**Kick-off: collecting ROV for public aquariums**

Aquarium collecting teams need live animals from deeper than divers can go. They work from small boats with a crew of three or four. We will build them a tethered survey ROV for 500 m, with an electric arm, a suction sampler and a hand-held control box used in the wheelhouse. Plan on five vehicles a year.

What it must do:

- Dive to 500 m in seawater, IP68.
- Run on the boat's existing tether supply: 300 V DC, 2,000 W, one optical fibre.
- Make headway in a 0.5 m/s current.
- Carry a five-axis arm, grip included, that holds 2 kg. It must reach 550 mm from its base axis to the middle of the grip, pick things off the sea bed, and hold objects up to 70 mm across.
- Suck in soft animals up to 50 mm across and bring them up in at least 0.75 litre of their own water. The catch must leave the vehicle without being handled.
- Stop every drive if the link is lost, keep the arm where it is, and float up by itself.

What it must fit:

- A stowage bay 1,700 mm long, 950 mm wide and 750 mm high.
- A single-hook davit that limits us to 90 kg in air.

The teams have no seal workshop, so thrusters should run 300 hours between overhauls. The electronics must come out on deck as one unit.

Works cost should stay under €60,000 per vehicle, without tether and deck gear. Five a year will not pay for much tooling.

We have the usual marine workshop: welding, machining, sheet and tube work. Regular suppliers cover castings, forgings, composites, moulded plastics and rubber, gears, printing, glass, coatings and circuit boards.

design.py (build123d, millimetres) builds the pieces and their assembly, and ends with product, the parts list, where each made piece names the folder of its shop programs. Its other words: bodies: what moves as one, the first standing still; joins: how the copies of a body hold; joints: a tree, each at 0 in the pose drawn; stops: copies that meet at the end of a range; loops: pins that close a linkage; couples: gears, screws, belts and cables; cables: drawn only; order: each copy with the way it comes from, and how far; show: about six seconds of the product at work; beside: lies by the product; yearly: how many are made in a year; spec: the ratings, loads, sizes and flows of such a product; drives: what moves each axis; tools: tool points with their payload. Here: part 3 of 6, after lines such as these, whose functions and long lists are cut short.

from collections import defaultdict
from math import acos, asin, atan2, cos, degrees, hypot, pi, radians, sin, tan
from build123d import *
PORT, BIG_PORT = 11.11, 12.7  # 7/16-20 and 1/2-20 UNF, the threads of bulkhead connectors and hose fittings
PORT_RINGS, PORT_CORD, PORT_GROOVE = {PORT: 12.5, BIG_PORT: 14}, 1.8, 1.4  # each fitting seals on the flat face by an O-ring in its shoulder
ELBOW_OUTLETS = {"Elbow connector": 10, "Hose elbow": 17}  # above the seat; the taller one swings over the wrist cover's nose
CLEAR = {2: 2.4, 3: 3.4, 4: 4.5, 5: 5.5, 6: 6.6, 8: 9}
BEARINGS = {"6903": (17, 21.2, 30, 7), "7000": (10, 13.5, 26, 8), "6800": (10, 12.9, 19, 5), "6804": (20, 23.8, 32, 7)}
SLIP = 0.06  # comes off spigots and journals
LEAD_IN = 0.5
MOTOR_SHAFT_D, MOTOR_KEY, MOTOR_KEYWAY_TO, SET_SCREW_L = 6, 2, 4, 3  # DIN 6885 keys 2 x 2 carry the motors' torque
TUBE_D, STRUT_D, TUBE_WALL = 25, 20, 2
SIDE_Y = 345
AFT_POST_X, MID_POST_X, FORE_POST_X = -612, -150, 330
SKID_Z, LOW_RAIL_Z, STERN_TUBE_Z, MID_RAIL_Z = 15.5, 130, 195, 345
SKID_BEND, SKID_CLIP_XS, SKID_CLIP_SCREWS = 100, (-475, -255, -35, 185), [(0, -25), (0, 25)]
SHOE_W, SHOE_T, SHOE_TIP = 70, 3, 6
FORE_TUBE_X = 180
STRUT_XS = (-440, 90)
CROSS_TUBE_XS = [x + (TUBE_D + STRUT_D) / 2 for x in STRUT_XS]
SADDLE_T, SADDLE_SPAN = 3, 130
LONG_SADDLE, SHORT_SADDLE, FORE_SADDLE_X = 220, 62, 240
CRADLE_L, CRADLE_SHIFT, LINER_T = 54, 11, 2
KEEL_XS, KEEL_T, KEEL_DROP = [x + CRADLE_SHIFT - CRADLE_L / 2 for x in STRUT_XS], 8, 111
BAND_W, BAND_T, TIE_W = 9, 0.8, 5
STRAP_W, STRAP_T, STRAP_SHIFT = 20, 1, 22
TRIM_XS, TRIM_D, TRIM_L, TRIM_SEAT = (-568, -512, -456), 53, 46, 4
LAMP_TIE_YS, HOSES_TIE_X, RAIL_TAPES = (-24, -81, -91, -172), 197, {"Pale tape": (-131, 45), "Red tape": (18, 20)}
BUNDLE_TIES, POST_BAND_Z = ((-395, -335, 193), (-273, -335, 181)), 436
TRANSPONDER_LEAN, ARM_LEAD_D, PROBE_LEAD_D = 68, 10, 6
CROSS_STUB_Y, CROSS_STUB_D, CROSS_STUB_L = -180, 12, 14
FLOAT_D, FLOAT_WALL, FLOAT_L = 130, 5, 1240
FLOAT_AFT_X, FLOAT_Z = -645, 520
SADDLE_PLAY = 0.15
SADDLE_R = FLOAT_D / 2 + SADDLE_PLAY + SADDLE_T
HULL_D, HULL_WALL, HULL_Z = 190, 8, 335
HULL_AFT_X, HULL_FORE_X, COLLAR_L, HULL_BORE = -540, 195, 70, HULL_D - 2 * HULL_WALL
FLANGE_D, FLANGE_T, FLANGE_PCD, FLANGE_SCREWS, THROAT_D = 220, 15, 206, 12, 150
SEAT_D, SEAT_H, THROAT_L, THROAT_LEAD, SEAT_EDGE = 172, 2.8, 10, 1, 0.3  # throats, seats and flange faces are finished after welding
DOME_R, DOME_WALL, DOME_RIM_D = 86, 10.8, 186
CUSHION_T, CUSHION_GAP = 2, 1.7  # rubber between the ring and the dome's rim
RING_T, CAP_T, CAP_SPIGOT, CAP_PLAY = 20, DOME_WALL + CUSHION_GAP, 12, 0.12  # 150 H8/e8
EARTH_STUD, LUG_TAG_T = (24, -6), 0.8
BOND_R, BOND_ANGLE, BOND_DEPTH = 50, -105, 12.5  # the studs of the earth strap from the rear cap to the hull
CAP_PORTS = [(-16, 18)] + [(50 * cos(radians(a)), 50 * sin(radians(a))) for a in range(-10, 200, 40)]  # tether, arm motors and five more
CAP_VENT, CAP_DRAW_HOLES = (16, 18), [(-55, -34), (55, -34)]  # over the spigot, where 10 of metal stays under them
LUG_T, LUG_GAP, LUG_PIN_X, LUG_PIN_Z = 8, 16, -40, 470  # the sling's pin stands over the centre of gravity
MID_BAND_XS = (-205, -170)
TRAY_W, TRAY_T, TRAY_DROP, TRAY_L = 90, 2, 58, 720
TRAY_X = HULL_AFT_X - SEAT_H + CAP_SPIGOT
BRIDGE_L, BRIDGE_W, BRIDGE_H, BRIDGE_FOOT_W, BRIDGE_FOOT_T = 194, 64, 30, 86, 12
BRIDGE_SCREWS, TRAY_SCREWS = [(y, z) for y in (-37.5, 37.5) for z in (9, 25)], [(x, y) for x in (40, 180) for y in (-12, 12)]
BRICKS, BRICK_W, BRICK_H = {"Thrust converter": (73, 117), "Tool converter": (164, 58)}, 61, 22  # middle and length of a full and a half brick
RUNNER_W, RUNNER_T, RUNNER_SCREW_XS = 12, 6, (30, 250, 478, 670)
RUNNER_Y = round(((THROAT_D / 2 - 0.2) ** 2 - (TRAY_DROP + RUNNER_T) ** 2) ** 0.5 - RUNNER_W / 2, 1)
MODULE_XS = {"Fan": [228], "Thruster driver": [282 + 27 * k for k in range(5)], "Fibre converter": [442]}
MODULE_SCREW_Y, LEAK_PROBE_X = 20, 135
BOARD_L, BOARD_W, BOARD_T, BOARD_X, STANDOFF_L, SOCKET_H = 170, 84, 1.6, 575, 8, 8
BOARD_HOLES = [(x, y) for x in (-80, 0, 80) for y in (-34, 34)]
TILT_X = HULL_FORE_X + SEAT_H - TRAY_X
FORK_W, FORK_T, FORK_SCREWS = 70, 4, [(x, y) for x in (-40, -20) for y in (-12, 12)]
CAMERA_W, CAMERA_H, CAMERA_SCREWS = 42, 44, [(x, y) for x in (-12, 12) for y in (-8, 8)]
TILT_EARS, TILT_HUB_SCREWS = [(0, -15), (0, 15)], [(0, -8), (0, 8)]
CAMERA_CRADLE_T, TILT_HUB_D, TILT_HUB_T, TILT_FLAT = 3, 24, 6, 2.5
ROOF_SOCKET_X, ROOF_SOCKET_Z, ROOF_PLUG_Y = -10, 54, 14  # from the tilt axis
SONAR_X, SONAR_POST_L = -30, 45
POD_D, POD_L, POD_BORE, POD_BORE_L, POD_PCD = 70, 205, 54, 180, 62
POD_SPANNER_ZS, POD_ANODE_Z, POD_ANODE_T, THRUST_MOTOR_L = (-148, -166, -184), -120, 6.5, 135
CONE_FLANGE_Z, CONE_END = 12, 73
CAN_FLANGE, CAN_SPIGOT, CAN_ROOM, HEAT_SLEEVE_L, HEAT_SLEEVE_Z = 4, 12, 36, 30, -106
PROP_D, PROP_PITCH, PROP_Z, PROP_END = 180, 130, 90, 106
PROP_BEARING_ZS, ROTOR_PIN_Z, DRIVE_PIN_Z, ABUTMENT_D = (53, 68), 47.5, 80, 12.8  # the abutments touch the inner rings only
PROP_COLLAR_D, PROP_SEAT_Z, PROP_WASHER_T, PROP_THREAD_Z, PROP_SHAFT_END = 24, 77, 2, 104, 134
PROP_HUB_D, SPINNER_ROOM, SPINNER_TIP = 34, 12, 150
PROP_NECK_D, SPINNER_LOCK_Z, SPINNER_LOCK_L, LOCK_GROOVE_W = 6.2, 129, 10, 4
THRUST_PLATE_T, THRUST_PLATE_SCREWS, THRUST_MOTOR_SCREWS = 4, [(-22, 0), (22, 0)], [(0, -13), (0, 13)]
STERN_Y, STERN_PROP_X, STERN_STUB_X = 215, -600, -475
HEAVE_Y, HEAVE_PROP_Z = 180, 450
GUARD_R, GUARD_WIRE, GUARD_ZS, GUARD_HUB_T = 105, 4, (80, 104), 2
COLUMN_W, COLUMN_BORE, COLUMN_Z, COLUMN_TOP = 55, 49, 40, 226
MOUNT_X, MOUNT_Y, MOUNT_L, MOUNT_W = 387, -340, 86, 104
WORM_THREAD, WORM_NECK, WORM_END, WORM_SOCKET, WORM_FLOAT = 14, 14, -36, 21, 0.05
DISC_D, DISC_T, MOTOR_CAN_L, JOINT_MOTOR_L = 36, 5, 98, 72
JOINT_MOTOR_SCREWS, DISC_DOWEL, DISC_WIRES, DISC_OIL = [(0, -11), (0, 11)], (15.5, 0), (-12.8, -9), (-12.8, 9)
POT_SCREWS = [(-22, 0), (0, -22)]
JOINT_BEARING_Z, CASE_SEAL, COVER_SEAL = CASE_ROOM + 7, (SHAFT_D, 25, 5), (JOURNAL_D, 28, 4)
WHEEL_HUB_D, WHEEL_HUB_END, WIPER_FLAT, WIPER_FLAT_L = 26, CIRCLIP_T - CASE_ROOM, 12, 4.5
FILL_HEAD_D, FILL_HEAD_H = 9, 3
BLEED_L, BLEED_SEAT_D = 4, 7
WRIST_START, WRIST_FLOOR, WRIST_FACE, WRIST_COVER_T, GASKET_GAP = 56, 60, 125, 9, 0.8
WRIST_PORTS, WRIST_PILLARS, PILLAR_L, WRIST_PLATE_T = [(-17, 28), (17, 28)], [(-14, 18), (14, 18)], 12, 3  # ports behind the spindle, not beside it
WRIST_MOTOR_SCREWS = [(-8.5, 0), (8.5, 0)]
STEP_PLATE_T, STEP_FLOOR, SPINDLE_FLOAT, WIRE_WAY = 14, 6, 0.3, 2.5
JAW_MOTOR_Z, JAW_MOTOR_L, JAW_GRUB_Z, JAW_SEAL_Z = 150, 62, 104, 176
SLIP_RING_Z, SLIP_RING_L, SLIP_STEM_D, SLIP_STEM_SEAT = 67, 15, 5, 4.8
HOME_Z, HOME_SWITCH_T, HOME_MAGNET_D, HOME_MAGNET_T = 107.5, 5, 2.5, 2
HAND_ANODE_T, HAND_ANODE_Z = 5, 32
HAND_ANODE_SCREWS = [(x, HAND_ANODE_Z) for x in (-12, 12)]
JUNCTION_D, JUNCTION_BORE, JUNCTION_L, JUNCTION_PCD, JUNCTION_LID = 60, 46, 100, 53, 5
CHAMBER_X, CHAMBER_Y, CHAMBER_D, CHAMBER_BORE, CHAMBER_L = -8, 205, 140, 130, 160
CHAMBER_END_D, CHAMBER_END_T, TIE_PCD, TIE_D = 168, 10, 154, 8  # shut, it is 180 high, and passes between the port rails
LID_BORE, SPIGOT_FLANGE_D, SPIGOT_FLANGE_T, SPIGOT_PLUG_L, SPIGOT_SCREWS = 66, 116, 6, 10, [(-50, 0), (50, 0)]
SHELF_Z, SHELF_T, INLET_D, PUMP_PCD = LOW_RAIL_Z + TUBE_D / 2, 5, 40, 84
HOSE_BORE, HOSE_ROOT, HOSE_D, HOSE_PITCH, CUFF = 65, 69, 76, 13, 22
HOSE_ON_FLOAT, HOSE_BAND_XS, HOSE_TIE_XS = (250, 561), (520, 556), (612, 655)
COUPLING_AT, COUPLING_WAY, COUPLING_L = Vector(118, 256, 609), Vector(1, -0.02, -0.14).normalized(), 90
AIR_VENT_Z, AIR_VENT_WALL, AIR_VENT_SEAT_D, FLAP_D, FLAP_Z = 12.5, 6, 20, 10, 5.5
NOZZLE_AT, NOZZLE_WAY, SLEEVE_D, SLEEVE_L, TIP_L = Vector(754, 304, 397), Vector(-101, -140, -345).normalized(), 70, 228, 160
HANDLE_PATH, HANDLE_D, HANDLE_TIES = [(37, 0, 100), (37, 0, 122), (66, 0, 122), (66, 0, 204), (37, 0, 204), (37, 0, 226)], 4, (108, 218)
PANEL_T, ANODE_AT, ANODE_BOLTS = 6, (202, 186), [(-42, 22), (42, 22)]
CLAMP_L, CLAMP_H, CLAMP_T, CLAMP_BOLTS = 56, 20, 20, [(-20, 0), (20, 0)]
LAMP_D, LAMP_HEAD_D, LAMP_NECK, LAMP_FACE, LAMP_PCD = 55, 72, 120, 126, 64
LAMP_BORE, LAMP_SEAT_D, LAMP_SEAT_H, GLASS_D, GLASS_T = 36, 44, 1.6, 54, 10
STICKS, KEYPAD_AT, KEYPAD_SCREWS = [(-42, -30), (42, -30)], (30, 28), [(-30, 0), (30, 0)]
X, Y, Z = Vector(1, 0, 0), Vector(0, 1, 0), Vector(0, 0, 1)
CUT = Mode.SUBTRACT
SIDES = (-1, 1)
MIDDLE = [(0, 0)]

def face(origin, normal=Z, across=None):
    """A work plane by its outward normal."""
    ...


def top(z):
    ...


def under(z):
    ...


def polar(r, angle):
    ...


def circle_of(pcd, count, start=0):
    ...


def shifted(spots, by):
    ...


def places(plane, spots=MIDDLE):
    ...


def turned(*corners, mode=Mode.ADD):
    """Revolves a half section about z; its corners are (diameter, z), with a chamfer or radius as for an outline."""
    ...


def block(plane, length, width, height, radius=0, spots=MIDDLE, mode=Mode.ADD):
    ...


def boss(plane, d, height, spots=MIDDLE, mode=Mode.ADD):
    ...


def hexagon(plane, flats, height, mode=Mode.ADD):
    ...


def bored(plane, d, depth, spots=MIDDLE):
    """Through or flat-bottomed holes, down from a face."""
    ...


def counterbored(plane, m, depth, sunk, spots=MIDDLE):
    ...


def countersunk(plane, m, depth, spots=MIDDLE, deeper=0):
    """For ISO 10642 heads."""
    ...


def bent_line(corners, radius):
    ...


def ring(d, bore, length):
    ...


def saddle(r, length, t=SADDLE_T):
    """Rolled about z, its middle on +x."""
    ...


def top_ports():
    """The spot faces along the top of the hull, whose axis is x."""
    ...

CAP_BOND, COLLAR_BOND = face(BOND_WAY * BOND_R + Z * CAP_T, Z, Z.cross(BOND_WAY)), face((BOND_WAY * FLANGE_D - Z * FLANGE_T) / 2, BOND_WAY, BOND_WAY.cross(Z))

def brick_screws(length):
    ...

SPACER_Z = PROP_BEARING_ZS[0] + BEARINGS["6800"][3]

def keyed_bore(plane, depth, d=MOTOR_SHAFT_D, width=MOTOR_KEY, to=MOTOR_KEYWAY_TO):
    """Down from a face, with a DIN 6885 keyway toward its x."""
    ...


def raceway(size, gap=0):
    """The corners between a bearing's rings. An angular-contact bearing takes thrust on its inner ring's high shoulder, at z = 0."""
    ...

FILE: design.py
def make_inner_ring(size):
    bore, _, _, width = BEARINGS[size]
    with BuildPart() as piece:
        turned((bore, width), (bore, 0), *raceway(size))
    return piece.part


def make_outer_ring(size):
    _, _, outside, width = BEARINGS[size]
    with BuildPart() as piece:
        turned(*raceway(size, 0.5), (outside, width, 0.3), (outside, 0, 0.3))
    return piece.part


def lip_seal(bore, outside, width):
    """Its back is on z = 0."""
    with BuildPart() as piece:
        turned((bore, 0), (outside, 0), (outside, width), (outside - 2, width), (outside - 2, 1.2), (bore + 2, 1.2), (bore + 2, width - 1), (bore, width - 1))
    return piece.part


def make_joint_seal():
    return lip_seal(*CASE_SEAL)


def make_spindle_seal():
    return lip_seal(*COVER_SEAL)


def make_standoff():
    return ring(4.2, 3, STANDOFF_L)


def make_wire_sleeve():
    return ring(2.4, 1.8, 30)


def make_pillar():
    return ring(6, 3.2, PILLAR_L)


def make_sling_thimble():
    return ring(14, 8.4, LUG_GAP)


def band_screw(r, angle):
    way = Vector(polar(1, angle))
    block(face(way * (r + 0.3), way, Z), BAND_W + 2, 16, 7, 2)


def t_bolt(r, angle):
    """Two trunnions in the strap's loops, and the M8 bolt and nut that draw them together."""
    first, last = (Vector(polar(r + 7.5, angle + side * 9)) for side in SIDES)
    boss(top(-STRAP_W / 2), 14, STRAP_W, [first, last])
    boss(face(first, last - first), 8, 54)
    hexagon(face(last, last - first).offset(6), 13, 8)


def saddle_band(r, pad, screw_angle, width=BAND_W, t=BAND_T, lock=band_screw):
    """A band round a tube of radius r and the saddle that lies on its +x side."""
    edge = SADDLE_SPAN / 2
    leaves = edge + degrees(acos(r / (r + pad)))
    with BuildPart() as piece:
        with BuildSketch():
            for grow, mode in ((t, Mode.ADD), (0, CUT)):
                with BuildLine():
                    over = CenterArc((0, 0), r + pad + grow, -edge, 2 * edge)
                    around = CenterArc((0, 0), r + grow, leaves, 360 - 2 * leaves)
                    Line(over @ 1, around @ 0)
                    Line(around @ 1, over @ 0)
                make_face(mode=mode)
        extrude(amount=width / 2, both=True)
        lock(r, screw_angle)
    return piece.part


def twin_band(r, other, apart, width=BAND_W, screw=True):
    """A band round a tube of radius r and a second one on its +x side."""
    angle = degrees(acos((r - other) / apart))
    with BuildPart() as piece:
        with BuildSketch():
            for grow, mode in ((BAND_T, Mode.ADD), (0, CUT)):
                with BuildLine():
                    over = CenterArc((apart, 0), other + grow, -angle, 2 * angle)
                    around = CenterArc((0, 0), r + grow, angle, 360 - 2 * angle)
                    Line(over @ 1, around @ 0)
                    Line(around @ 1, over @ 0)
                make_face(mode=mode)
        extrude(amount=width / 2, both=True)
        band_screw(r, 180) if screw else block(face(-X * (r + 0.3), -X), 7, 7, 5)
    return piece.part


def make_float_band():
    return saddle_band(FLOAT_D / 2, SADDLE_PLAY + SADDLE_T, -92)


def make_hull_strap():
    return saddle_band(HULL_D / 2, SADDLE_T + LINER_T, -110, STRAP_W, STRAP_T, t_bolt)


def make_pod_band():
    return saddle_band(POD_D / 2, SADDLE_T, 180)


RAIL_CAN_OFFSET = (JUNCTION_D + 4 + TUBE_D) / 2


def make_rail_band():
    return twin_band(JUNCTION_D / 2, TUBE_D / 2, RAIL_CAN_OFFSET)


def make_hose_band():
    return twin_band(FLOAT_D / 2, HOSE_D / 2, hypot(SIDE_Y - HOSE_ON_FLOAT[0], FLOAT_Z - HOSE_ON_FLOAT[1]))


def make_handle_tie():
    return twin_band(SLEEVE_D / 2, HANDLE_D / 2, (SLEEVE_D + HANDLE_D) / 2, TIE_W, False)


def make_lead_tie(d):
    """Round a frame tube and the leads on its +x side."""
    return twin_band(TUBE_D / 2, d / 2, (TUBE_D + d) / 2, TIE_W, False)


TO_BUNDLE = Vector(0, *BUNDLE_TIES[1][1:]) - Vector(0, -SIDE_Y, LOW_RAIL_Z) - Vector(0, *polar(RAIL_CAN_OFFSET, 90 - TRANSPONDER_LEAN))


def make_bundle_tie():
    """Round the transponder and the arm's two leads."""
    return twin_band(JUNCTION_D / 2, ARM_LEAD_D, TO_BUNDLE.length, TIE_W, False)


def make_round_band(d):
    with BuildPart() as piece:
        add(Pos(0, 0, -BAND_W / 2) * ring(d + 2 * BAND_T, d, BAND_W))
        band_screw(d / 2, 0)
    return piece.part


def make_post_band():
    with BuildPart() as piece:
        add(Pos(0, 0, -BAND_W / 2) * ring(TUBE_D + 1, TUBE_D, BAND_W))
        block(face(X * (TUBE_D / 2 + 0.3), X, Z), BAND_W + 1, 6, 2)
    return piece.part


def make_round_tie(d, width=TIE_W):
    with BuildPart() as piece:
        add(Pos(0, 0, -width / 2) * ring(d + 2 * BAND_T, d, width))
        block(face(X * (d / 2 + 0.3), X), width + 2, width + 2, width)
    return piece.part


def make_rail_tape(name):
    return ring(TUBE_D + 2 * BAND_T, TUBE_D, RAIL_TAPES[name][1])


def make_chafe_tape():
    return saddle(FLOAT_D / 2, 50, 0.4)


def make_skid_clip():
    """A two-hole saddle for a tube along x that lies on z = 0."""
    with BuildPart() as piece:
        block(top(0), 18, 64, 2, 4)
        for d, mode in ((TUBE_D + 4, Mode.ADD), (TUBE_D, CUT)):
            boss(face((-9, 0, TUBE_D / 2), X), d, 18, mode=mode)
            block(top(0), 18, d, TUBE_D / 2, mode=mode)
        split(bisect_by=Plane.XY)
        bored(top(2), CLEAR[4], 2, SKID_CLIP_SCREWS)
    return piece.part


def make_tape_wrap():
    """Round the shoe's heel and the skid; its origin is the centre of the bend."""
    with BuildPart() as piece:
        with BuildSketch(face((-SKID_BEND, 0, 0))):
            for grow, mode in ((BAND_T, Mode.ADD), (0, CUT)):
                r, half = TUBE_D / 2 + grow, SHOE_W / 2 + grow
                with BuildLine():
                    Polyline(polar(r, 45), (grow - TUBE_D / 2, half), (-r - SHOE_T, half), (-r - SHOE_T, -half), (grow - TUBE_D / 2, -half), polar(r, -45))
                    CenterArc((0, 0), r, -45, 90)
                make_face(mode=mode)
        revolve(axis=Axis((0, 0, 0), -Y), revolution_arc=13)
    return piece.part


# ================================================================ bought units
def port_end(flats, height, length, thread=PORT):
    """A fitting's thread, its round shoulder with the O-ring's groove, and its hexagon."""
    bore = PORT_RINGS[thread]
    turned((0, -length), (thread, -length, LEAD_IN), (thread, 0), (bore, 0), (bore, PORT_GROOVE), (bore + 4.5, PORT_GROOVE), (bore + 4.5, 0), (bore + 6.5, 0),
           (bore + 6.5, 2.5), (0, 2.5))
    hexagon(top(2.5), flats, height - 2.5)


def make_bulkhead_connector(thread=PORT):
    with BuildPart() as piece:
        port_end(17, 7, 10, thread)
        turned((0, 7), (16, 7), (16, 24, 2), (9, 34), (0, 34))
    return piece.part


def make_cable_penetrator():
    with BuildPart() as piece:
        port_end(14, 6, 8)
        turned((0, 6), (12, 6), (12, 22, 1), (0, 22))
    return piece.part


def make_hose_fitting():
    with BuildPart() as piece:
        add(make_cable_penetrator())
        bored(top(22), 6, 30)
    return piece.part


def make_elbow(outlet):
    """Its head swivels, and is aimed after the thread is tight."""
    with BuildPart() as piece:
        port_end(15, outlet - 5.5, 9)
        turned((0, 4), (14, 4), (14, outlet + 7, 2), (0, outlet + 7))
        boss(face((0, 0, outlet), X), 10, 16)
    return piece.part


def make_oil_plug():
    with BuildPart() as piece:
        port_end(14, 9, 8)
    return piece.part


def make_vent_plug():
    with BuildPart() as piece:
        port_end(17, 7, 10)
        turned((0, 7), (10, 7), (10, 10), (16, 10), (16, 20, 1), (0, 20))
    return piece.part


def make_fill_screw():
    with BuildPart() as piece:
        turned((0, -8), (5, -8, LEAD_IN), (5, 0), (FILL_HEAD_D, 0), (FILL_HEAD_D, FILL_HEAD_H, 0, 1.5), (0, FILL_HEAD_H))
        hexagon(top(0.8), 3, 3, CUT)
    return piece.part


def make_bleed_screw():
    with BuildPart() as piece:
        turned((0, -BLEED_L), (3, -BLEED_L, 0.3), (3, 0), (6, 0), (6, 2, 0, 1), (0, 2))
        hexagon(top(0.6), 2, 2, CUT)
    return piece.part


def make_air_vent():
    """The sampler's air lifts the flap and is out about ten seconds after the launch; the pump's suction holds it shut."""
    with BuildPart() as piece:
        port_end(17, FLAP_Z, AIR_VENT_WALL)
        turned((FLAP_D + 1.5, FLAP_Z), (15, FLAP_Z), (15, FLAP_Z + 5, 1), (0, FLAP_Z + 5), (0, FLAP_Z + 3.6), (FLAP_D + 1.5, FLAP_Z + 3.6))
        bored(top(FLAP_Z), 6, FLAP_Z + AIR_VENT_WALL)
        for way in (X, Y):
            block(face(Z * FLAP_Z, Z, way), 16, 4, 2, mode=CUT)
    return piece.part


def make_ring_terminal(m):
    with BuildPart() as piece:
        add(ring(2 * m, m + 0.3, LUG_TAG_T))
        block(top(0), 4, 6, LUG_TAG_T, spots=[(0, -6)])
        boss(face((0, -7, 2.2), -Y), 4, 8)
    return piece.part


def gearmotor(d, length, pilot, m, screws):
    """The case: its face is on z = 0, and the motor stands behind the gearhead."""
    with BuildPart() as piece:
        turned((0, -length), (d - 1, -length, 1), (d - 1, -0.4 * length), (d, -0.4 * length), (d, 0), (pilot, 0), (pilot, 2), (0, 2))
        bored(top(2), MOTOR_SHAFT_D + 0.1, 12)
        bored(top(0), m, 6, screws)
    return piece.part


def keyed_shaft(length, key):
    """With its key on +x."""
    with BuildPart() as piece:
        boss(top(-9.9), MOTOR_SHAFT_D, 9.9 + length)
        block(top(length - 1 - key), MOTOR_KEY, MOTOR_KEY, key, spots=[(MOTOR_KEYWAY_TO - 0.2 - MOTOR_KEY / 2, 0)])
    return piece.part


def make_thruster_motor():
    return gearmotor(36, THRUST_MOTOR_L, 16, 3, THRUST_MOTOR_SCREWS)


def make_thruster_motor_shaft():
    return keyed_shaft(24, 12)


def make_joint_motor():
    return gearmotor(28, JOINT_MOTOR_L, 14, 3, JOINT_MOTOR_SCREWS)


def make_joint_motor_shaft():
    return keyed_shaft(DISC_T + WORM_SOCKET - 1, 12)


def make_wrist_motor():
    return gearmotor(22, 46, 9.8, 2, WRIST_MOTOR_SCREWS)


def make_wrist_motor_shaft():
    return keyed_shaft(14, 10)


def make_jaw_motor():
    with BuildPart() as piece:
        turned((0, -JAW_MOTOR_L), (16 - SLIP, -JAW_MOTOR_L, LEAD_IN), (16 - SLIP, 0), (3.1, 0), (3.1, -8), (0, -8))
    return piece.part


def make_jaw_motor_shaft():
    with BuildPart() as piece:
        boss(top(-7.9), 3, 8.9)
        boss(top(0.5), 7, 1.3)
        block(top(1.8), 2, 6, 4.7)
    return piece.part


def make_slip_ring():
    with BuildPart() as piece:
        turned((0, 0), (16 - SLIP, 0), (16 - SLIP, SLIP_RING_L, LEAD_IN), (0, SLIP_RING_L))
        bored(under(0), SLIP_STEM_D + SLIP, 10)
    return piece.part


def make_slip_ring_stem():
    with BuildPart() as piece:
        boss(under(9.9), SLIP_STEM_D, 9.9 + SLIP_RING_Z - WRIST_FLOOR - WIRE_WAY)
    return piece.part


def make_home_switch():
    with BuildPart() as piece:
        block(top(0), 7, 25, HOME_SWITCH_T, 3, [(0, -9)])
        bored(top(HOME_SWITCH_T), CLEAR[3], HOME_SWITCH_T)
    return piece.part


def eared_case(length):
    with BuildPart() as piece:
        block(under(0), 22, 38, 3, 8)
        boss(under(0), 22, length)
        bored(top(0), 6.1, 10)
        bored(top(0), CLEAR[3], 3, TILT_EARS)
    return piece.part


def make_tilt_motor():
    return eared_case(36)


def make_tilt_potentiometer():
    return eared_case(15)


def make_tilt_shaft():
    length = (FORK_W - CAMERA_W) / 2 - CAMERA_CRADLE_T - 0.3
    with BuildPart() as piece:
        boss(top(-9.9), MOTOR_SHAFT_D, 9.9 + length)
        block(top(FORK_T), 2, MOTOR_SHAFT_D, length, spots=[(TILT_FLAT + 1, 0)], mode=CUT)
    return piece.part


def make_joint_potentiometer():
    with BuildPart() as piece:
        turned((31.2, 0), (50, 0), (50, 2), (37, 2), (37, 5), (31.2, 5))
        bored(top(2), CLEAR[3], 2, POT_SCREWS)
    return piece.part


def make_potentiometer_wiper():
    with BuildPart() as piece:
        add(ring(31, WHEEL_HUB_D + SLIP, 4))
        block(top(0), 2, 11, 4, spots=[(-WIPER_FLAT - SLIP / 2 - 1, 0)])
    return piece.part


ROTOR_GRUB = face((-7, 0, 0), -X)


def make_inner_magnet_rotor():
    with BuildPart() as piece:
        turned((0, -7), (14, -7), (14, 5), (26, 5), (26, 35, 1), (0, 35))
        keyed_bore(under(-7), 15)
        bored(ROTOR_GRUB, 3, 7)
    return piece.part


def make_outer_magnet_rotor():
    with BuildPart() as piece:
        turned((31, 7), (41, 7), (41, 43, 1), (20, 43), (20, 52), (ABUTMENT_D, 52), (ABUTMENT_D, PROP_BEARING_ZS[0]), (10, PROP_BEARING_ZS[0]), (10, 40), (31, 40))
        bored(Plane.YZ.offset(10), 3, 20, [(0, ROTOR_PIN_Z)])
    return piece.part


def propeller(hand):
    """Three blades; each row is radius, chord and thickness."""
    rows = [(13, 20, 5), (28, 34, 4.5), (44, 54, 4), (60, 66, 3.5), (74, 60, 3), (84, 42, 2.5), (PROP_D / 2 - 1, 16, 2)]
    with BuildPart() as blade:
        for r, chord, thickness in rows:
            with BuildSketch(Plane.YZ.offset(r)):
                slope = hand * degrees(atan2(PROP_PITCH, 2 * pi * r))
                with BuildLine():
                    for turn in (slope, slope + 180):
                        ThreePointArc(polar(chord / 2, turn), polar(thickness / 2, turn + 90), polar(chord / 2, turn + 180))
                make_face()
        loft()
    with BuildPart() as piece:
        turned((0, PROP_SEAT_Z), (PROP_COLLAR_D + 0.5, PROP_SEAT_Z), (PROP_COLLAR_D + 0.5, CONE_END + 1), (PROP_HUB_D, CONE_END + 1), (PROP_HUB_D, PROP_END, LEAD_IN), (0, PROP_END))
        for angle in (0, 120, 240):
            add(Pos(0, 0, PROP_Z) * Rot(0, 0, angle) * blade.part)
        bored(top(PROP_END), 10 + SLIP, PROP_END)
        block(top(PROP_SEAT_Z), 24.2, 3.1, DRIVE_PIN_Z + 2.5 - PROP_SEAT_Z, mode=CUT)
    return piece.part


def make_right_propeller():
    return propeller(1)


def make_left_propeller():
    return propeller(-1)


def make_pump():
    with BuildPart() as piece:
        turned((0, -100), (56, -100, 4), (56, -40), (70, -36), (70, -6), (96, -6), (96, 0), (0, 0))
        boss(face((0, 0, -20), -X), 26, 62)
        turned((0, 0), (INLET_D, 0), (INLET_D, -6), (60, -6), (60, -32), (8.1, -32), (8.1, -50), (0, -50), mode=CUT)
        boss(face((0, 0, -20), -X), 22, 62, mode=CUT)
        bored(top(0), CLEAR[4], 6, circle_of(PUMP_PCD, 4, 45))
    return piece.part


def make_pump_impeller():
    with BuildPart() as piece:
        turned((0, -49.9), (8, -49.9), (8, -31), (54, -31), (54, -28), (14, -28), (14, -12), (0, -12))
        for angle in (0, 60, 120):
            block(face((0, 0, -28), Z, polar(1, angle)), 52, 2, 18)
    return piece.part


def module(length, width, height):
    """A cased unit on the tray."""
    with BuildPart() as piece:
        block(top(0), length, width, height, 2)
        bored(under(0), 3, 7, [(0, side * MODULE_SCREW_Y) for side in SIDES])
    return piece.part


def make_converter(name):
    length = BRICKS[name][1]
    with BuildPart() as piece:
        block(top(0), length, BRICK_W, BRICK_H, 2)
        bored(top(BRICK_H), CLEAR[3], BRICK_H, brick_screws(length))
    return piece.part


ROOF_SOCKET_ENDS = [face(Y * side * (FORK_W / 2 - FORK_T), Y * side) for side in SIDES]


def make_roof_socket():
    with BuildPart() as piece:
        block(Plane.YZ.offset(-6), FORK_W - 2 * FORK_T, 16, 12, 1)
        block(Plane.YZ, 22, 12, 6, spots=[(side * ROOF_PLUG_Y, 0) for side in SIDES], mode=CUT)
        for end in ROOF_SOCKET_ENDS:
            bored(end, 3, 5)
    return piece.part


def make_roof_plug():
    with BuildPart() as piece:
        block(Plane.YZ, 22 - SLIP, 12 - SLIP, 16, 1)
    return piece.part


def make_thruster_driver():
    return module(22, 74, 46)


def make_fibre_converter():
    return module(52, 70, 26)


def make_fan():
    """Stirs the hull's air, which carries the drivers' and the board's 35 W to the wall."""
    inlet = face((-7.5, 0, 28), -X)
    with BuildPart() as piece:
        add(module(15, 58, 53))
        bored(inlet, 47, 15)
        boss(inlet.offset(-15), 22, 15)
        for across in (Y, Z):
            block(face(inlet.origin, X, across), 48, 2, 2)
    return piece.part


def make_camera():
    with BuildPart() as piece:
        block(top(-CAMERA_H / 2), 62, CAMERA_W - 2 * CAMERA_CRADLE_T, CAMERA_H, 2)
        boss(face((31, 0, 0), X), 32, 9)
        bored(face((40, 0, 0), X), 25, 2)
        bored(top(CAMERA_H / 2), 3, 5, CAMERA_SCREWS)
    return piece.part


HUNG_AXIS = face((10, 0, -57), Vector(cos(radians(12)), 0, -sin(radians(12))))
HUNG_FRONT = 36


def clamp_foot():
    block(under(-CLAMP_H), CLAMP_L - 4, CLAMP_T - 4, 20, 3)


def clamp_threads():
    bored(top(-CLAMP_H), 5, 11, CLAMP_BOLTS)


def hung_housing(d, length):
    """A pressure case under a tube clamp, with a recess for its window."""
    with BuildPart() as piece:
        clamp_foot()
        boss(HUNG_AXIS.offset(HUNG_FRONT - length), d - 6, length)
        boss(HUNG_AXIS.offset(HUNG_FRONT - 16), d, 16)
        bored(HUNG_AXIS.offset(HUNG_FRONT), d - 14, 8)
        clamp_threads()
    return piece.part


def disc(d, thickness):
    with BuildPart() as piece:
        boss(top(0), d, thickness)
    return piece.part


def make_bow_lamp():
    return hung_housing(56, 84)


def make_bow_lamp_window():
    return disc(42, 5)


def make_second_camera():
    return hung_housing(46, 90)


def make_second_camera_window():
    return disc(32, 5)


def make_depth_probe():
    with BuildPart() as piece:
        clamp_foot()
        boss(face((-20, 0, -56), X), 50, 135)
        clamp_threads()
    return piece.part


def make_lamp_glass():
    return disc(GLASS_D, GLASS_T)


def make_led_module():
    with BuildPart() as piece:
        turned((0, 106), (10, 106), (33, LAMP_FACE), (LAMP_BORE - 0.2, LAMP_FACE), (LAMP_BORE - 0.2, 12), (28, 12), (28, 30), (0, 30))
    return piece.part


def make_sonar():
    with BuildPart() as piece:
        turned((0, -22), (48, -22, 3), (48, 42, 0, 8), (32, 42), (32, 74, 0, 12), (0, 74))
        boss(Plane.YZ, 28, 30)
        boss(Plane.YZ, 8, 43)
    return piece.part


def make_oil_compensator():
    with BuildPart() as piece:
        turned((0, 0), (JUNCTION_D + 4, 0, 2), (JUNCTION_D + 4, 12), (JUNCTION_D, 12), (JUNCTION_D, 68), (JUNCTION_D + 4, 68), (JUNCTION_D + 4, 80), (0, 80))
    return piece.part


def make_compensator_cap():
    with BuildPart() as piece:
        turned((0, 0), (JUNCTION_D + 3, 0), (JUNCTION_D + 3, 4, LEAD_IN), (16, 4), (16, 12), (11, 12), (11, 30), (0, 30))
        bored(top(4), 4, 2, circle_of(54, 8))
    return piece.part


def make_transponder():
    with BuildPart() as piece:
        turned((0, 0), (JUNCTION_D + 4, 0, 2), (JUNCTION_D + 4, 20), (JUNCTION_D, 20), (JUNCTION_D, 90), (JUNCTION_D + 4, 90), (JUNCTION_D + 4, 190, 1), (0, 190))
    return piece.part


def make_trim_weight():
    """Its origin is on the rail, which runs along x."""
    with BuildPart() as piece:
        add(Pos(0, 0, TUBE_D / 2 - TRIM_SEAT) * ring(TRIM_D, CLEAR[5], TRIM_L))
        bored(Plane.YZ.offset(TRIM_D), TUBE_D, 2 * TRIM_D)
    return piece.part


def make_trim_foam():
    """The arm column floods past its round edges."""
    with BuildPart() as piece:
        block(top(0), COLUMN_BORE, COLUMN_BORE, 170, 7)
    return piece.part


def make_anode_plate():
    with BuildPart() as piece:
        block(top(0), 100, 72, PANEL_T, 3)
        bored(top(PANEL_T), 16, PANEL_T, [(0, 0), (-28, 0), (28, 0), (0, -23), (0, 23)])
        bored(top(PANEL_T), CLEAR[5], PANEL_T, ANODE_BOLTS)
    return piece.part


def make_collar_anode():
    """One half; a pair is screwed together across the split."""
    with BuildPart() as piece:
        turned((TUBE_D, -22), (58, -22, 6), (58, -7), (54, -7), (54, 7), (58, 7), (58, 22, 6), (TUBE_D, 22))
        split(bisect_by=Plane.XZ.offset(-0.5), keep=Keep.BOTTOM)
        counterbored(face((20, 30, 0), Y), 5, 30, 21)
        bored(face((-20, 0, 0), -Y), 5, 13)
    return piece.part


def make_cap_anode():
    return ring(25, CLEAR[6], 12)


def make_pod_anode():
    with BuildPart() as piece:
        block(face((POD_D / 2 + POD_ANODE_T, 0, 0), -X), 16, 36, 2 * POD_ANODE_T, 5)
        bored(top(20), POD_D, 40)
        bored(face((POD_D, 0, 0), X), CLEAR[3], POD_D)
    return piece.part


def make_hand_anode():
    with BuildPart() as piece:
        block(top(0), 40, 24, HAND_ANODE_T, 4, [(0, HAND_ANODE_Z)])
        countersunk(top(HAND_ANODE_T), 3, HAND_ANODE_T, HAND_ANODE_SCREWS)
    return piece.part


def make_joystick():
    with BuildPart() as piece:
        turned((0, -30), (19, -30), (19, -8), (22, -8), (22, 0), (50, 0), (50, 6, 0, 3), (40, 7), (38, 13, 0, 2), (28, 14), (24, 21, 0, 2), (9, 23), (9, 34), (12, 36),
               (12, 50, 0, 4), (0, 50))
    return piece.part


def make_push_button():
    with BuildPart() as piece:
        turned((0, -16), (10, -16), (10, -6), (12, -6), (12, 0), (16, 0), (16, 2), (14, 2), (14, 8, 0, 3), (0, 8))
    return piece.part


def make_keypad():
    with BuildPart() as piece:
        block(top(0), 70, 30, 6, 1)
        block(top(6), 12, 12, 3, 1, [(13.4 * column, 7 * row) for column in range(-2, 3) for row in SIDES])
        bored(under(0), 3, 5.5, KEYPAD_SCREWS)
    return piece.part


def make_dimmer_knob():
    with BuildPart() as piece:
        turned((0, -14), (8, -14), (8, -8), (10, -8), (10, 0), (20, 0), (18, 15, 0, 2), (0, 15))
    return piece.part


def make_bush_nut(m, height):
    with BuildPart() as piece:
        hexagon(top(0), {10: 14, 12: 15, 16: 20, 22: 26}[m], height)
        bored(top(height), m, height)
    return piece.part


def make_box_gland():
    with BuildPart() as piece:
        hexagon(top(0), 22, 6)
        turned((0, -11), (16, -11), (16, 6), (21, 6), (21, 34, 2), (16, 34), (13, 60), (0, 60))
        bored(top(60), 10, 71)
    return piece.part


def hose_planes(path, last_cuff=CUFF):
    """Across the hose at its ends, and at each root and crest in turn."""
    ribbed = path.length - CUFF - last_cuff
    ribs = round(ribbed / HOSE_PITCH)
    marks = [0, *[(CUFF + ribbed * k / (2 * ribs)) / path.length for k in range(2 * ribs + 1)], 1]
    planes = [face(path @ 0, path % 0)]
    for mark in marks[1:]:
        planes.append(face(path @ mark, path % mark, planes[-1].x_dir))
    return planes


def hose(path, last_cuff=CUFF):
    """Corrugated, with a smooth cuff at each end."""
    planes = hose_planes(path, last_cuff)
    outer = [Wire.make_circle((HOSE_ROOT if k % 2 or k in (0, len(planes) - 1) else HOSE_D) / 2, plane) for k, plane in enumerate(planes)]
    inner = [Wire.make_circle(HOSE_BORE / 2, plane) for plane in [planes[0], *planes[1::2], planes[-1]]]
    skin = [Face.make_surface_from_curves(a, b) for rings in (outer, inner) for a, b in zip(rings, rings[1:])]
    with BuildPart() as piece:
        add(Solid(Shell(skin + [Face(outer[end], [inner[end]]) for end in (0, -1)])), clean=False)
    return piece.part


LID_Z = SHELF_Z + SHELF_T + CHAMBER_END_T + CHAMBER_L
RISER_AT = Vector(CHAMBER_X, CHAMBER_Y, LID_Z + CHAMBER_END_T + SPIGOT_FLANGE_T)
COUPLING_END, SLEEVE_END = COUPLING_AT + COUPLING_WAY * COUPLING_L, NOZZLE_AT + NOZZLE_WAY * SLEEVE_L
NOZZLE = face(NOZZLE_AT, NOZZLE_WAY, (1, -0.1, 0))


def make_riser_hose():
    return hose(bent_line([RISER_AT, RISER_AT + Z * 45, COUPLING_AT - COUPLING_WAY * 108, COUPLING_AT], 72))


def suction_line():
    return bent_line([COUPLING_END, COUPLING_END + COUPLING_WAY * 50, (450, *HOSE_ON_FLOAT), (640, *HOSE_ON_FLOAT), NOZZLE_AT - NOZZLE_WAY * 150, NOZZLE_AT], 85)


def make_suction_hose():
    return hose(suction_line())


def make_nozzle_tip():
    return hose(Edge.make_line(SLEEVE_END, SLEEVE_END + NOZZLE_WAY * TIP_L), 2)


def make_net_bag():
    """Gathered along x, and knotted at its end; each row is x, width and height."""
    rows = [(0, 76, 40), (60, 84, 52), (130, 64, 44), (200, 58, 42), (250, 24, 20), (272, 40, 36), (296, 30, 28)]
    with BuildPart() as piece:
        for x, width, height in rows:
            with BuildSketch(face((x, 0, height / 2 - 1), X)):
                Ellipse(width / 2, height / 2)
        loft()
    return piece.part


def make_specimen():
    """A sponge with two lobes."""
    with BuildPart() as piece:
        turned((0, -56), (78, -56, 0, 24), (124, -14, 0, 40), (124, 54, 0, 54), (0, 54))
        for start, end in (((-15, -15, -30), (-92, -94, -78)), ((0, -5, -42), (-34, -52, -110))):
            lobe = Vector(end) - Vector(start)
            for along, r in ((0, 24), (0.45, 29), (0.8, 19), (1.05, 6)):
                with BuildSketch(face(Vector(start) + lobe * along, lobe)):
                    Circle(r)
            loft()
    return piece.part


# ================================================================ where each copy stands, and the order of assembly
PLACES, BODIES, JOINS, CABLES = defaultdict(list), defaultdict(list, frame=[]), [], []
JOINTS, STOPS, COUPLES, DRIVES, LOOPS = [], [], [], [], []
HERE = Location()


def copies(name, piece):
    return [at * piece for at in PLACES[name]]


def point(at, *xyz):
    return (at * Pos(*xyz)).position


def heading(at, way):
    return point(at, way) - at.position


def join(kind, first, *others):
    JOINS.extend([first, other, kind] for other in others)


def hinge(name, parent, body, at, axis=Z, **more):
    JOINTS.append({"name": name, "type": "hinge", "on": parent, "moves": body, "at": at.position, "axis": heading(at, axis), **more})


def drive(joint, by, rated, peak, speed):
    DRIVES.append({"joint": joint, "by": by, "rated": rated, "peak": peak, "speed": speed})


class Bench:
    """A group of copies that is built in its own frame, step by step."""

    def __init__(self, name, at=HERE, body="frame"):
        self.name, self.at, self.body, self.steps = name, at, body, []

    def aside(self, name, body=None, at=HERE):
        return Bench(f"{self.name} {name}", self.at * at, body or self.body)

    def copy(self, piece, where=HERE, body=None):
        PLACES[piece].append(self.at * (where.location if isinstance(where, Plane) else where))
        name = f"{piece}-{len(PLACES[piece])}"
        BODIES[body or self.body].append(name)
        return name

    def step(self, names, way=None, travel=300, **how):
        self.steps.append({"put": names, **({"from": heading(self.at, Vector(way).normalized()), "travel": travel} if way else {}), **how})
        return names

    def put(self, piece, where=HERE, way=None, travel=300, body=None, **how):
        return self.step([self.copy(piece, where, body)], way, travel, **how)[0]

    def take(self, group, way=None, travel=300, **how):
        self.steps.append({"group": group.name, "steps": group.steps})
        self.step(["@" + group.name], way, travel, **how)

    def fit(self, piece, plane, spots=MIDDLE, travel=25, body=None):
        """Copies that go into a face along its normal."""
        return self.step([self.copy(piece, at, body) for at in places(plane, spots)], plane.z_dir, travel)

    def screws(self, m, length, plane, spots=MIDDLE, body=None, kind="Cap", onward=None):
        """onward: the rest of the way out, for screws deep inside the vehicle."""
        names = self.fit(f"{kind} screw M{m}x{length}", plane, spots, length + 2, body)
        if onward:
            self.steps[-1] = {"put": names, "path": [heading(self.at, plane.z_dir) * (length + 2), *onward]}

    def bolts(self, m, length, grip, plane, spots=MIDDLE, onward=None):
        self.screws(m, length, plane, spots, onward=onward)
        self.step([self.copy(f"Lock nut M{m}", at * Pos(0, 0, -grip) * Rot(180, 0, 0)) for at in places(plane, spots)], -plane.z_dir, length - grip + 2)

    def bearing(self, size, where, way, inner, outer, seats=()):
        rings = self.step([self.copy(f"Bearing {size} inner", where, inner), self.copy(f"Bearing {size} outer", where, outer)], way, 100)
        for pair in zip(seats, rings):
            join("press", *pair)

    def motor(self, piece, where, turning, turn=0, way=None, travel=100, shaft=None):
        where = where.location if isinstance(where, Plane) else where
        return self.step([self.copy(piece, where), self.copy(shaft or piece + " shaft", where * Rot(0, 0, turn), turning)], way, travel)

    def band(self, piece, where, *held, kind="clamp"):
        join(kind, self.put(piece, where, in_place="wound"), *held)

    def set_screw(self, tip, way, body=None):
        self.fit("Set screw", face(Vector(tip) + way * SET_SCREW_L, way, Z), body=body)

    def plug(self, piece, plane, thread=PORT):
        """A connector, hose fitting or plug on its O-ring; gives the end of the cable that leaves it."""
        self.fit(f"O-ring {PORT_RINGS[thread]}x{PORT_CORD}", plane.offset(PORT_GROOVE / 2), travel=14)
        self.fit(piece, plane, travel=14)
        straight = Z * (22 if piece in ("Hose fitting", "Cable penetrator") else 34), Z
        mouth, way = (Vector(16, 0, ELBOW_OUTLETS[piece]), X) if piece in ELBOW_OUTLETS else straight
        return self.end(plane.from_local_coords(mouth), heading(plane.location, way))

    def coil(self, r, first, last, turns):
        """The points of a service loop, stowed about z."""
        return [self.via(*polar(r, 90 * k), first + (last - first) * k / (4 * turns)) for k in range(4 * turns + 1)]

    def end(self, at, way):
        return self.body, point(self.at, at), heading(self.at, Vector(way))

    def via(self, *at):
        return self.body, point(self.at, *at), None

def cable(d, finish, *stations):
    """From one end, by way of points (plain ones lie on the frame), to the other."""
    stations = [s if isinstance(s[0], str) else ("frame", Vector(s), None) for s in stations]
    through = []
    for k, (body, at, way) in enumerate(stations):
        if way is None:
            way = sum(((b[1] - a[1]).normalized() for a, b in zip(stations[max(k - 1, 0):k + 1], stations[max(k, 1):k + 2])), Vector())
        elif k:
            way = -way
        through.append([body, at, way.normalized()])
    CABLES.append({"d": d, "finish": finish, "through": through})


def wire_pair(d, across, *stations, signal=False):
    """Feed and return side by side, and a sensor's signal wire beside them."""
    for side, finish in [(-1, WIRE), (1, RETURN_WIRE), (3, "white plastic")][:2 + signal]:
        cable(d, finish, *[(body, at + across * side * 0.55 * d, way) for body, at, way in stations])


BLACK_LEAD, GREY_LEAD, PALE_LEAD, OIL_HOSE = "black rubber", "#dcdcd8 rubber", "#e6dcaa rubber", "#e6dcaa plastic"
WIRE, RETURN_WIRE, EARTH_WIRE = "#b02020 plastic", "black plastic", "#7ab820 plastic"
rov = Bench("ROV")


# ---------------------------------------------------------------- frame, TIG welded in a jig
def on_float(side, x):
    return face((x, side * SIDE_Y, FLOAT_Z), X * side, (0, -side, -1))


def side_frame(side):
    bench, y = Bench("port side frame" if side > 0 else "starboard side frame"), side * SIDE_Y
    hoop = bench.put("Side hoop", Pos(0, y, 0))
    rails = [bench.put("Side rail", face((AFT_POST_X, y, z), X), Z, 400) for z in (LOW_RAIL_Z, MID_RAIL_Z)]
    post = bench.put("Mid post", face((MID_POST_X, y, MID_RAIL_Z), Z, Y), Z)
    saddles = [bench.put(piece, on_float(side, x), Z) for piece, x in (("Short saddle", AFT_POST_X + 2), ("Mid saddle", MID_POST_X), ("Long saddle", FORE_SADDLE_X))]
    stub = bench.put("Stern stub", face((STERN_STUB_X, y, MID_RAIL_Z), -Y * side, Z), -Y * side)
    pod_saddle = bench.put("Stern saddle", face((STERN_STUB_X, side * STERN_Y, MID_RAIL_Z), X, Y * side), -Y * side)
    join("weld", hoop, *rails, saddles[0], saddles[2])
    join("weld", post, rails[1], saddles[1])
    join("weld", stub, rails[1], pod_saddle)
    return {"bench": bench, "hoop": hoop, "rails": rails, "saddles": saddles, "pod saddle": pod_saddle}


def build_frame():
    frames = {side: side_frame(side) for side in SIDES}
    rov.take(frames[-1]["bench"])
    for piece, x in zip(("Lower cross tube", "Basket cross tube"), CROSS_TUBE_XS):
        tube = rov.put(piece, face((x, -SIDE_Y, LOW_RAIL_Z), Y, Z), Y)
        join("weld", tube, *[frames[side]["rails"][0] for side in SIDES])
    join("weld", rov.put("Lower cross tube", face((AFT_POST_X, -SIDE_Y, STERN_TUBE_Z), Y), Y), *[frames[side]["hoop"] for side in SIDES])
    for x, k in ((AFT_POST_X - 4, 0), (FORE_TUBE_X, 2)):
        join("weld", rov.put("Upper cross tube", face((x, SADDLE_R - SIDE_Y, FLOAT_Z), Y, Z), Y), *[frames[side]["saddles"][k] for side in SIDES])
    rov.take(frames[1]["bench"], Y)
    join("weld", rov.put("Sampler shelf", Pos(CHAMBER_X, CHAMBER_Y, SHELF_Z), path=[(0, 0, 30), (0, -200, 0), (0, 0, 450)]), tube, frames[1]["rails"][0])
    join("weld", rov.put("Cross tube stub", face((AFT_POST_X - 4, CROSS_STUB_Y, FLOAT_Z - TUBE_D / 2), -Z), -Z, 50), "Upper cross tube-1")
    cradles = []
    for x, keel in zip(STRUT_XS, KEEL_XS):
        struts = []
        for side in SIDES:
            way = Vector(0, -side * SIDE_Y, HULL_Z - SKID_Z).normalized()
            struts.append(rov.put("Hull strut", face((x, side * SIDE_Y, SKID_Z), way, way.cross(X)), way, 240))
            join("weld", struts[-1], frames[side]["hoop"])
        cradles.append(rov.put("Hull cradle", face((x + CRADLE_SHIFT, 0, HULL_Z), X, -Z), Z))
        join("weld", cradles[-1], *struts, rov.put("Cradle lug", face((keel, 0, HULL_Z), X), -Z, 50))
    foot = Pos(FORE_POST_X + (TUBE_D + COLUMN_W) / 2, -SIDE_Y, COLUMN_Z)
    column = rov.put("Arm column", foot, X)
    join("weld", column, frames[-1]["hoop"], rov.put("Column flange", Pos(MOUNT_X, MOUNT_Y, COLUMN_TOP), X))
    join("glue", column, rov.put("Trim foam", foot, -Z))
    for x, cradle in zip(STRUT_XS, cradles):
        join("glue", rov.put("Cradle liner", face((x + CRADLE_SHIFT, 0, HULL_Z), X, -Z), Z), cradle)
    return frames, cradles


# ---------------------------------------------------------------- hull
def build_camera(tray):
    head = tray.aside("camera head", at=Pos(TILT_X, 0, TRAY_DROP))
    camera, cheek_y = head.aside("camera", "camera"), CAMERA_W / 2 + CAMERA_CRADLE_T
    camera.put("Camera cradle")
    camera.put("Camera", way=-Z)
    camera.screws(3, 6, top(CAMERA_H / 2 + CAMERA_CRADLE_T), CAMERA_SCREWS)
    for side in SIDES:
        camera.fit("Tilt hub", face(Y * side * cheek_y, Y * side))
        camera.screws(3, 10, face(Y * side * (cheek_y + TILT_HUB_T), Y * side), TILT_HUB_SCREWS, kind="Countersunk")
    head.take(camera)
    for side, bracket, piece in ((1, "Port camera bracket", "Tilt motor"), (-1, "Starboard camera bracket", "Tilt potentiometer")):
        cheek = head.aside(piece.lower())
        cheek.put(bracket)
        unit = cheek.motor(piece, face(Y * side * FORK_W / 2, -Y * side), "camera", way=Y * side)
        cheek.screws(3, 6, face(Y * side * (FORK_W / 2 + 3), Y * side), TILT_EARS)
        head.take(cheek, Y * side)
        head.set_screw((TILT_FLAT, side * (cheek_y + TILT_HUB_T / 2), 0), X, "camera")
        if side > 0:
            drive("camera tilt", unit, 0.3, 0.6, 20)
    socket = Pos(ROOF_SOCKET_X, 0, ROOF_SOCKET_Z)
    head.put("Roof socket", socket, Z)
    for end in ROOF_SOCKET_ENDS:
        head.screws(3, 8, Plane(socket * end.offset(FORK_T).location))
    hinge("camera tilt", "frame", "camera", head.at, -Y, range=[-60, 60])
    tray.take(head, Z)
    tray.screws(4, 6, under(0), shifted(FORK_SCREWS, (TILT_X, 0)))


def build_tray():
    tray = Bench("tray", Pos(TRAY_X, 0, HULL_Z - TRAY_DROP))
    sheet = tray.put("Tray")
    board_holes = shifted(BOARD_HOLES, (BOARD_X, 0))
    join("press", sheet, *tray.step([tray.copy("Standoff", at) for at in places(top(0), board_holes)], -Z, 20))
    tray.step([tray.copy("Tray runner", Pos(0, side * RUNNER_Y, 0)) for side in SIDES], -Z)
    tray.screws(3, 8, top(TRAY_T), [(x, side * RUNNER_Y) for x in RUNNER_SCREW_XS for side in SIDES], kind="Countersunk")
    for piece, xs in MODULE_XS.items():
        tray.fit(piece, top(TRAY_T), [(x, 0) for x in xs], 60)
        tray.screws(3, 8, under(0), [(x, side * MODULE_SCREW_Y) for x in xs for side in SIDES])
    tray.put("Control board", Pos(BOARD_X, 0, STANDOFF_L), Z)
    tray.screws(3, 6, top(STANDOFF_L + BOARD_T), board_holes)
    build_camera(tray)
    return tray


def ring_terminal(bench, m, plane):
    """Gives the end of its wire."""
    bench.fit(f"Ring terminal M{m}", plane)
    return bench.end(plane.from_local_coords((0, -15, 2.2)), -plane.y_dir)


def build_rear_cap(at):
    cap = Bench("rear cap", at)
    cap.put("Rear cap")
    cap.put("O-ring 146x2", Pos(0, 0, -6), -Z, 20)
    fittings = [("Tether socket", PORT), ("Arm motor connector", BIG_PORT)] + [("Bulkhead connector", PORT)] * 5
    astern = [cap.plug(piece, face((*spot, CAP_T)), thread) for (piece, thread), spot in zip(fittings, CAP_PORTS)]
    cap.plug("Vent plug", face((*CAP_VENT, CAP_T)))
    cap.fit("Cap anode", top(CAP_T), CAP_DRAW_HOLES)
    cap.screws(6, 20, top(CAP_T + 12), CAP_DRAW_HOLES)
    stud = face((*EARTH_STUD, -CAP_SPIGOT), -Z)
    cable(2.5, EARTH_WIRE, ring_terminal(cap, 4, stud), cap.via(22, 27, -26), cap.via(0, 26, -44), cap.end((*CAP_PORTS[0], -CAP_SPIGOT - 8), -Z),
          cap.end((*CAP_PORTS[0], CAP_T - 10), -Z))
    cap.screws(4, 8, stud.offset(LUG_TAG_T))
    tray = build_tray()
    cap.at = tray.at
    cap.put("Heat bridge", way=X)
    cap.screws(5, 20, Plane.YZ.offset(BRIDGE_FOOT_T), BRIDGE_SCREWS)
    for piece, (x, length) in BRICKS.items():
        cap.fit(piece, top(TRAY_T + BRIDGE_H), [(x, 0)])
        cap.screws(3, 30, top(TRAY_T + BRIDGE_H + BRICK_H), shifted(brick_screws(length), (x, 0)))
    cap.take(tray, -Z)
    cap.screws(4, 8, under(0), TRAY_SCREWS)
    return cap, astern, tray


def bond_hull(stern):
    """A 4 mm2 strap carries the protective earth from the rear cap round its ring to the welded hull."""
    rov.at, ends = stern, []
    for stud in (CAP_BOND.offset(SEAT_H), COLLAR_BOND):
        ends.append(ring_terminal(rov, 5, stud))
        rov.screws(5, 12, stud.offset(LUG_TAG_T))
    bight = [rov.via(*polar(FLANGE_D / 2 + out, BOND_ANGLE), RING_T + aft) for out, aft in ((-26, 5), (-12, 12), (1, 5))]
    cable(3, EARTH_WIRE, ends[0], *bight, ends[1])
    rov.at = HERE


def build_hull():
    hull = Bench("hull", Pos(0, 0, HULL_Z))
    tube = hull.put("Hull tube")
    bow, stern = face((HULL_FORE_X, 0, 0), X), face((HULL_AFT_X, 0, 0), -X, -Y)
    join("weld", tube, *[hull.put("Hull collar", end, end.z_dir) for end in (bow, stern)])
    saddles = {}
    for side in SIDES:
        join("weld", tube, hull.put("Lifting lug", face((LUG_PIN_X, (side * (LUG_GAP + LUG_T) + LUG_T) / 2, LUG_PIN_Z - HULL_Z), -Y), Z))
        stub = hull.put("Heave stub", face((MID_POST_X, side * HULL_D / 2, 0), Y * side, Z), Y * side)
        saddles[side] = hull.put("Heave saddle", face((MID_POST_X, side * HEAVE_Y, 0), Z, -Y * side), Y * side)
        join("weld", stub, tube, saddles[side])
    join("weld", tube, hull.put("Sonar post", face((SONAR_X, -HULL_D / 2, 0), -Y), -Y), *[hull.put("Keel lug", face((x - KEEL_T, 0, 0), X), -Z) for x in KEEL_XS])
    # The top connectors' and the leak probe's leads are tied along the wall, above the tray's way, and plugged in from the bow when the tray is home
    on_top = [hull.plug("Bulkhead connector", port) for port in top_ports()]
    join("glue", hull.put("Leak probe", face((LEAK_PROBE_X, 0, 3 - HULL_BORE / 2), X), path=[(0, 0, 30), (200, 0, 0)]), "Hull collar-1")
    cap, astern, tray = build_rear_cap(hull.at * stern.offset(SEAT_H).location)
    for end in (stern, bow):
        hull.put("O-ring 172x3.5", end.offset(SEAT_H / 2), end.z_dir)
        if end is stern:
            hull.take(cap, -X, 850)
        else:
            join("snap", "Roof socket-1", *[hull.put("Roof plug", Pos(TRAY_X + TILT_X + ROOF_SOCKET_X, side * ROOF_PLUG_Y, ROOF_SOCKET_Z), X, 40) for side in SIDES])
            hull.put("Dome", end.offset(SEAT_H), X)
            hull.put("Dome cushion", end.offset(SEAT_H + DOME_WALL + (CUSHION_GAP - CUSHION_T) / 2), X)
        hull.put("Hull ring", end, end.z_dir)
        hull.screws(5, 35, end.offset(RING_T - 6), circle_of(FLANGE_PCD, FLANGE_SCREWS))
    hull.put("Sonar", face((SONAR_X, -HULL_D / 2 - SONAR_POST_L - 30, 0), (1, 0, -0.1), Y), -Y)
    rov.take(hull, path=[(0, 0, 30), (185, 0, 0), (0, 0, -12), (190, 0, 0), (0, 0, 12), (675, 0, 0)])
    for x, keel, cradle in zip(STRUT_XS, KEEL_XS, CRADLES):
        rov.band("Hull strap", face((x + STRAP_SHIFT, 0, HULL_Z), X, -Z), tube, cradle)
        rov.screws(8, 30, face((keel - KEEL_T, 0, HULL_Z - KEEL_DROP), -X))
        rov.put("Lock nut M8", face((keel + KEEL_T, 0, HULL_Z - KEEL_DROP), X), path=[(16, 0, 0), (0, 0, -40), (150, 0, 0)])
    for x in MID_BAND_XS:
        rov.band("Mid band", face((x, 0, HULL_Z), X, -Z), tube)
    bond_hull(hull.at * stern.location)
    return saddles, on_top, astern, tray


# ---------------------------------------------------------------- thrusters
def build_thruster(name, at, hand, guarded):
    unit, turning = Bench(name + " thruster", at), name + " propeller"
    plate_z = -CAN_SPIGOT - THRUST_PLATE_T
    motor = unit.motor("Thruster motor", Pos(0, 0, plate_z), turning)
    unit.put("Thruster motor plate", Pos(0, 0, plate_z), Z)
    unit.screws(3, 8, top(-CAN_SPIGOT), THRUST_MOTOR_SCREWS)
    inner = unit.put("Inner magnet rotor", way=Z, body=turning)
    unit.set_screw(-X * MOTOR_SHAFT_D / 2, -X, turning)
    can = unit.aside("can")
    can.put("Sealing can")
    can.put("O-ring 50x2", Pos(0, 0, -5), -Z, 20)
    unit.take(can, Z)
    unit.screws(3, 10, under(plate_z), THRUST_PLATE_SCREWS)
    join("glue", motor[0], unit.put("Heat sleeve", Pos(0, 0, HEAT_SLEEVE_Z), -Z, 100))
    shell = unit.aside("pod")
    pod = shell.put("Pod")
    lead = shell.plug("Elbow connector", face((0, 0, -POD_L), -Z, -X if guarded else X))
    shell.put("Pod anode", Pos(0, 0, POD_ANODE_Z), X)
    shell.screws(3, 10, face((POD_D / 2 + POD_ANODE_T, 0, POD_ANODE_Z), X))
    unit.take(shell, -Z)
    motor_end = plate_z - THRUST_MOTOR_L
    cable(4, WIRE, unit.end((0, 0, 9 - POD_L), Z), *unit.coil(19, 22 - POD_L, motor_end - 10, 2), unit.end((0, 0, motor_end), -Z))
    tail = unit.aside("tail", turning)
    cone, shaft = tail.put("Tail cone", body="frame"), f"Propeller shaft-{len(PLACES['Tail cone'])}"
    tail.bearing("6800", Pos(0, 0, PROP_BEARING_ZS[0]), -Z, turning, "frame", (shaft, cone))
    tail.put("Shaft spacer", Pos(0, 0, SPACER_Z), Z, 40)
    tail.bearing("6800", Pos(0, 0, PROP_BEARING_ZS[1]), Z, turning, "frame", (shaft, cone))
    tail.put("Propeller shaft", way=Z)  # pressed in with the fore inner ring standing on a sleeve
    join("magnet", inner, tail.put("Outer magnet rotor", way=-Z))  # they never touch: they couple through the can's wall, and slip at about 3 N m
    join("press", shaft, tail.put("Dowel 3x20", face((-10, 0, ROTOR_PIN_Z), X), X, 50))
    join("press", shaft, tail.put("Dowel 3x24", face((-12, 0, DRIVE_PIN_Z), X), X, 50))
    unit.take(tail, Z)
    if guarded:
        guard = unit.aside("guard")
        hub = guard.put("Guard hub", Pos(0, 0, CONE_FLANGE_Z))
        spokes = guard.step([guard.copy("Guard spoke", Rot(0, 0, 45 + 90 * k)) for k in range(4)], Z)
        rings = [guard.put("Guard ring", Pos(0, 0, z), Z) for z in GUARD_ZS]
        struts = guard.fit("Guard strut", top(GUARD_ZS[0] - GUARD_WIRE / 2), circle_of(2 * (GUARD_R - GUARD_WIRE), 4), 60)
        join("weld", hub, *spokes)
        for hoop in rings:
            join("weld", hoop, *spokes, *struts)
        unit.take(guard, Z)
    unit.screws(4, 25, top(CONE_FLANGE_Z + GUARD_HUB_T * guarded), circle_of(POD_PCD, 4))
    unit.put("Right propeller" if hand > 0 else "Left propeller", way=Z, body=turning)
    for piece, z in (("Propeller washer", PROP_END), ("Lock nut M8", PROP_END + PROP_WASHER_T), ("Spinner", 0)):
        unit.fit(piece, top(z), travel=40, body=turning)
    unit.fit("Spinner set screw", face((PROP_NECK_D / 2 + SPINNER_LOCK_L, 0, SPINNER_LOCK_Z), X, Z), body=turning)
    hinge(name, "frame", turning, at * Pos(0, 0, sum(PROP_BEARING_ZS) / 2))
    drive(name, motor, 1.7, 2.5, 6000)  # about 80 N of thrust
    return unit, pod, lead
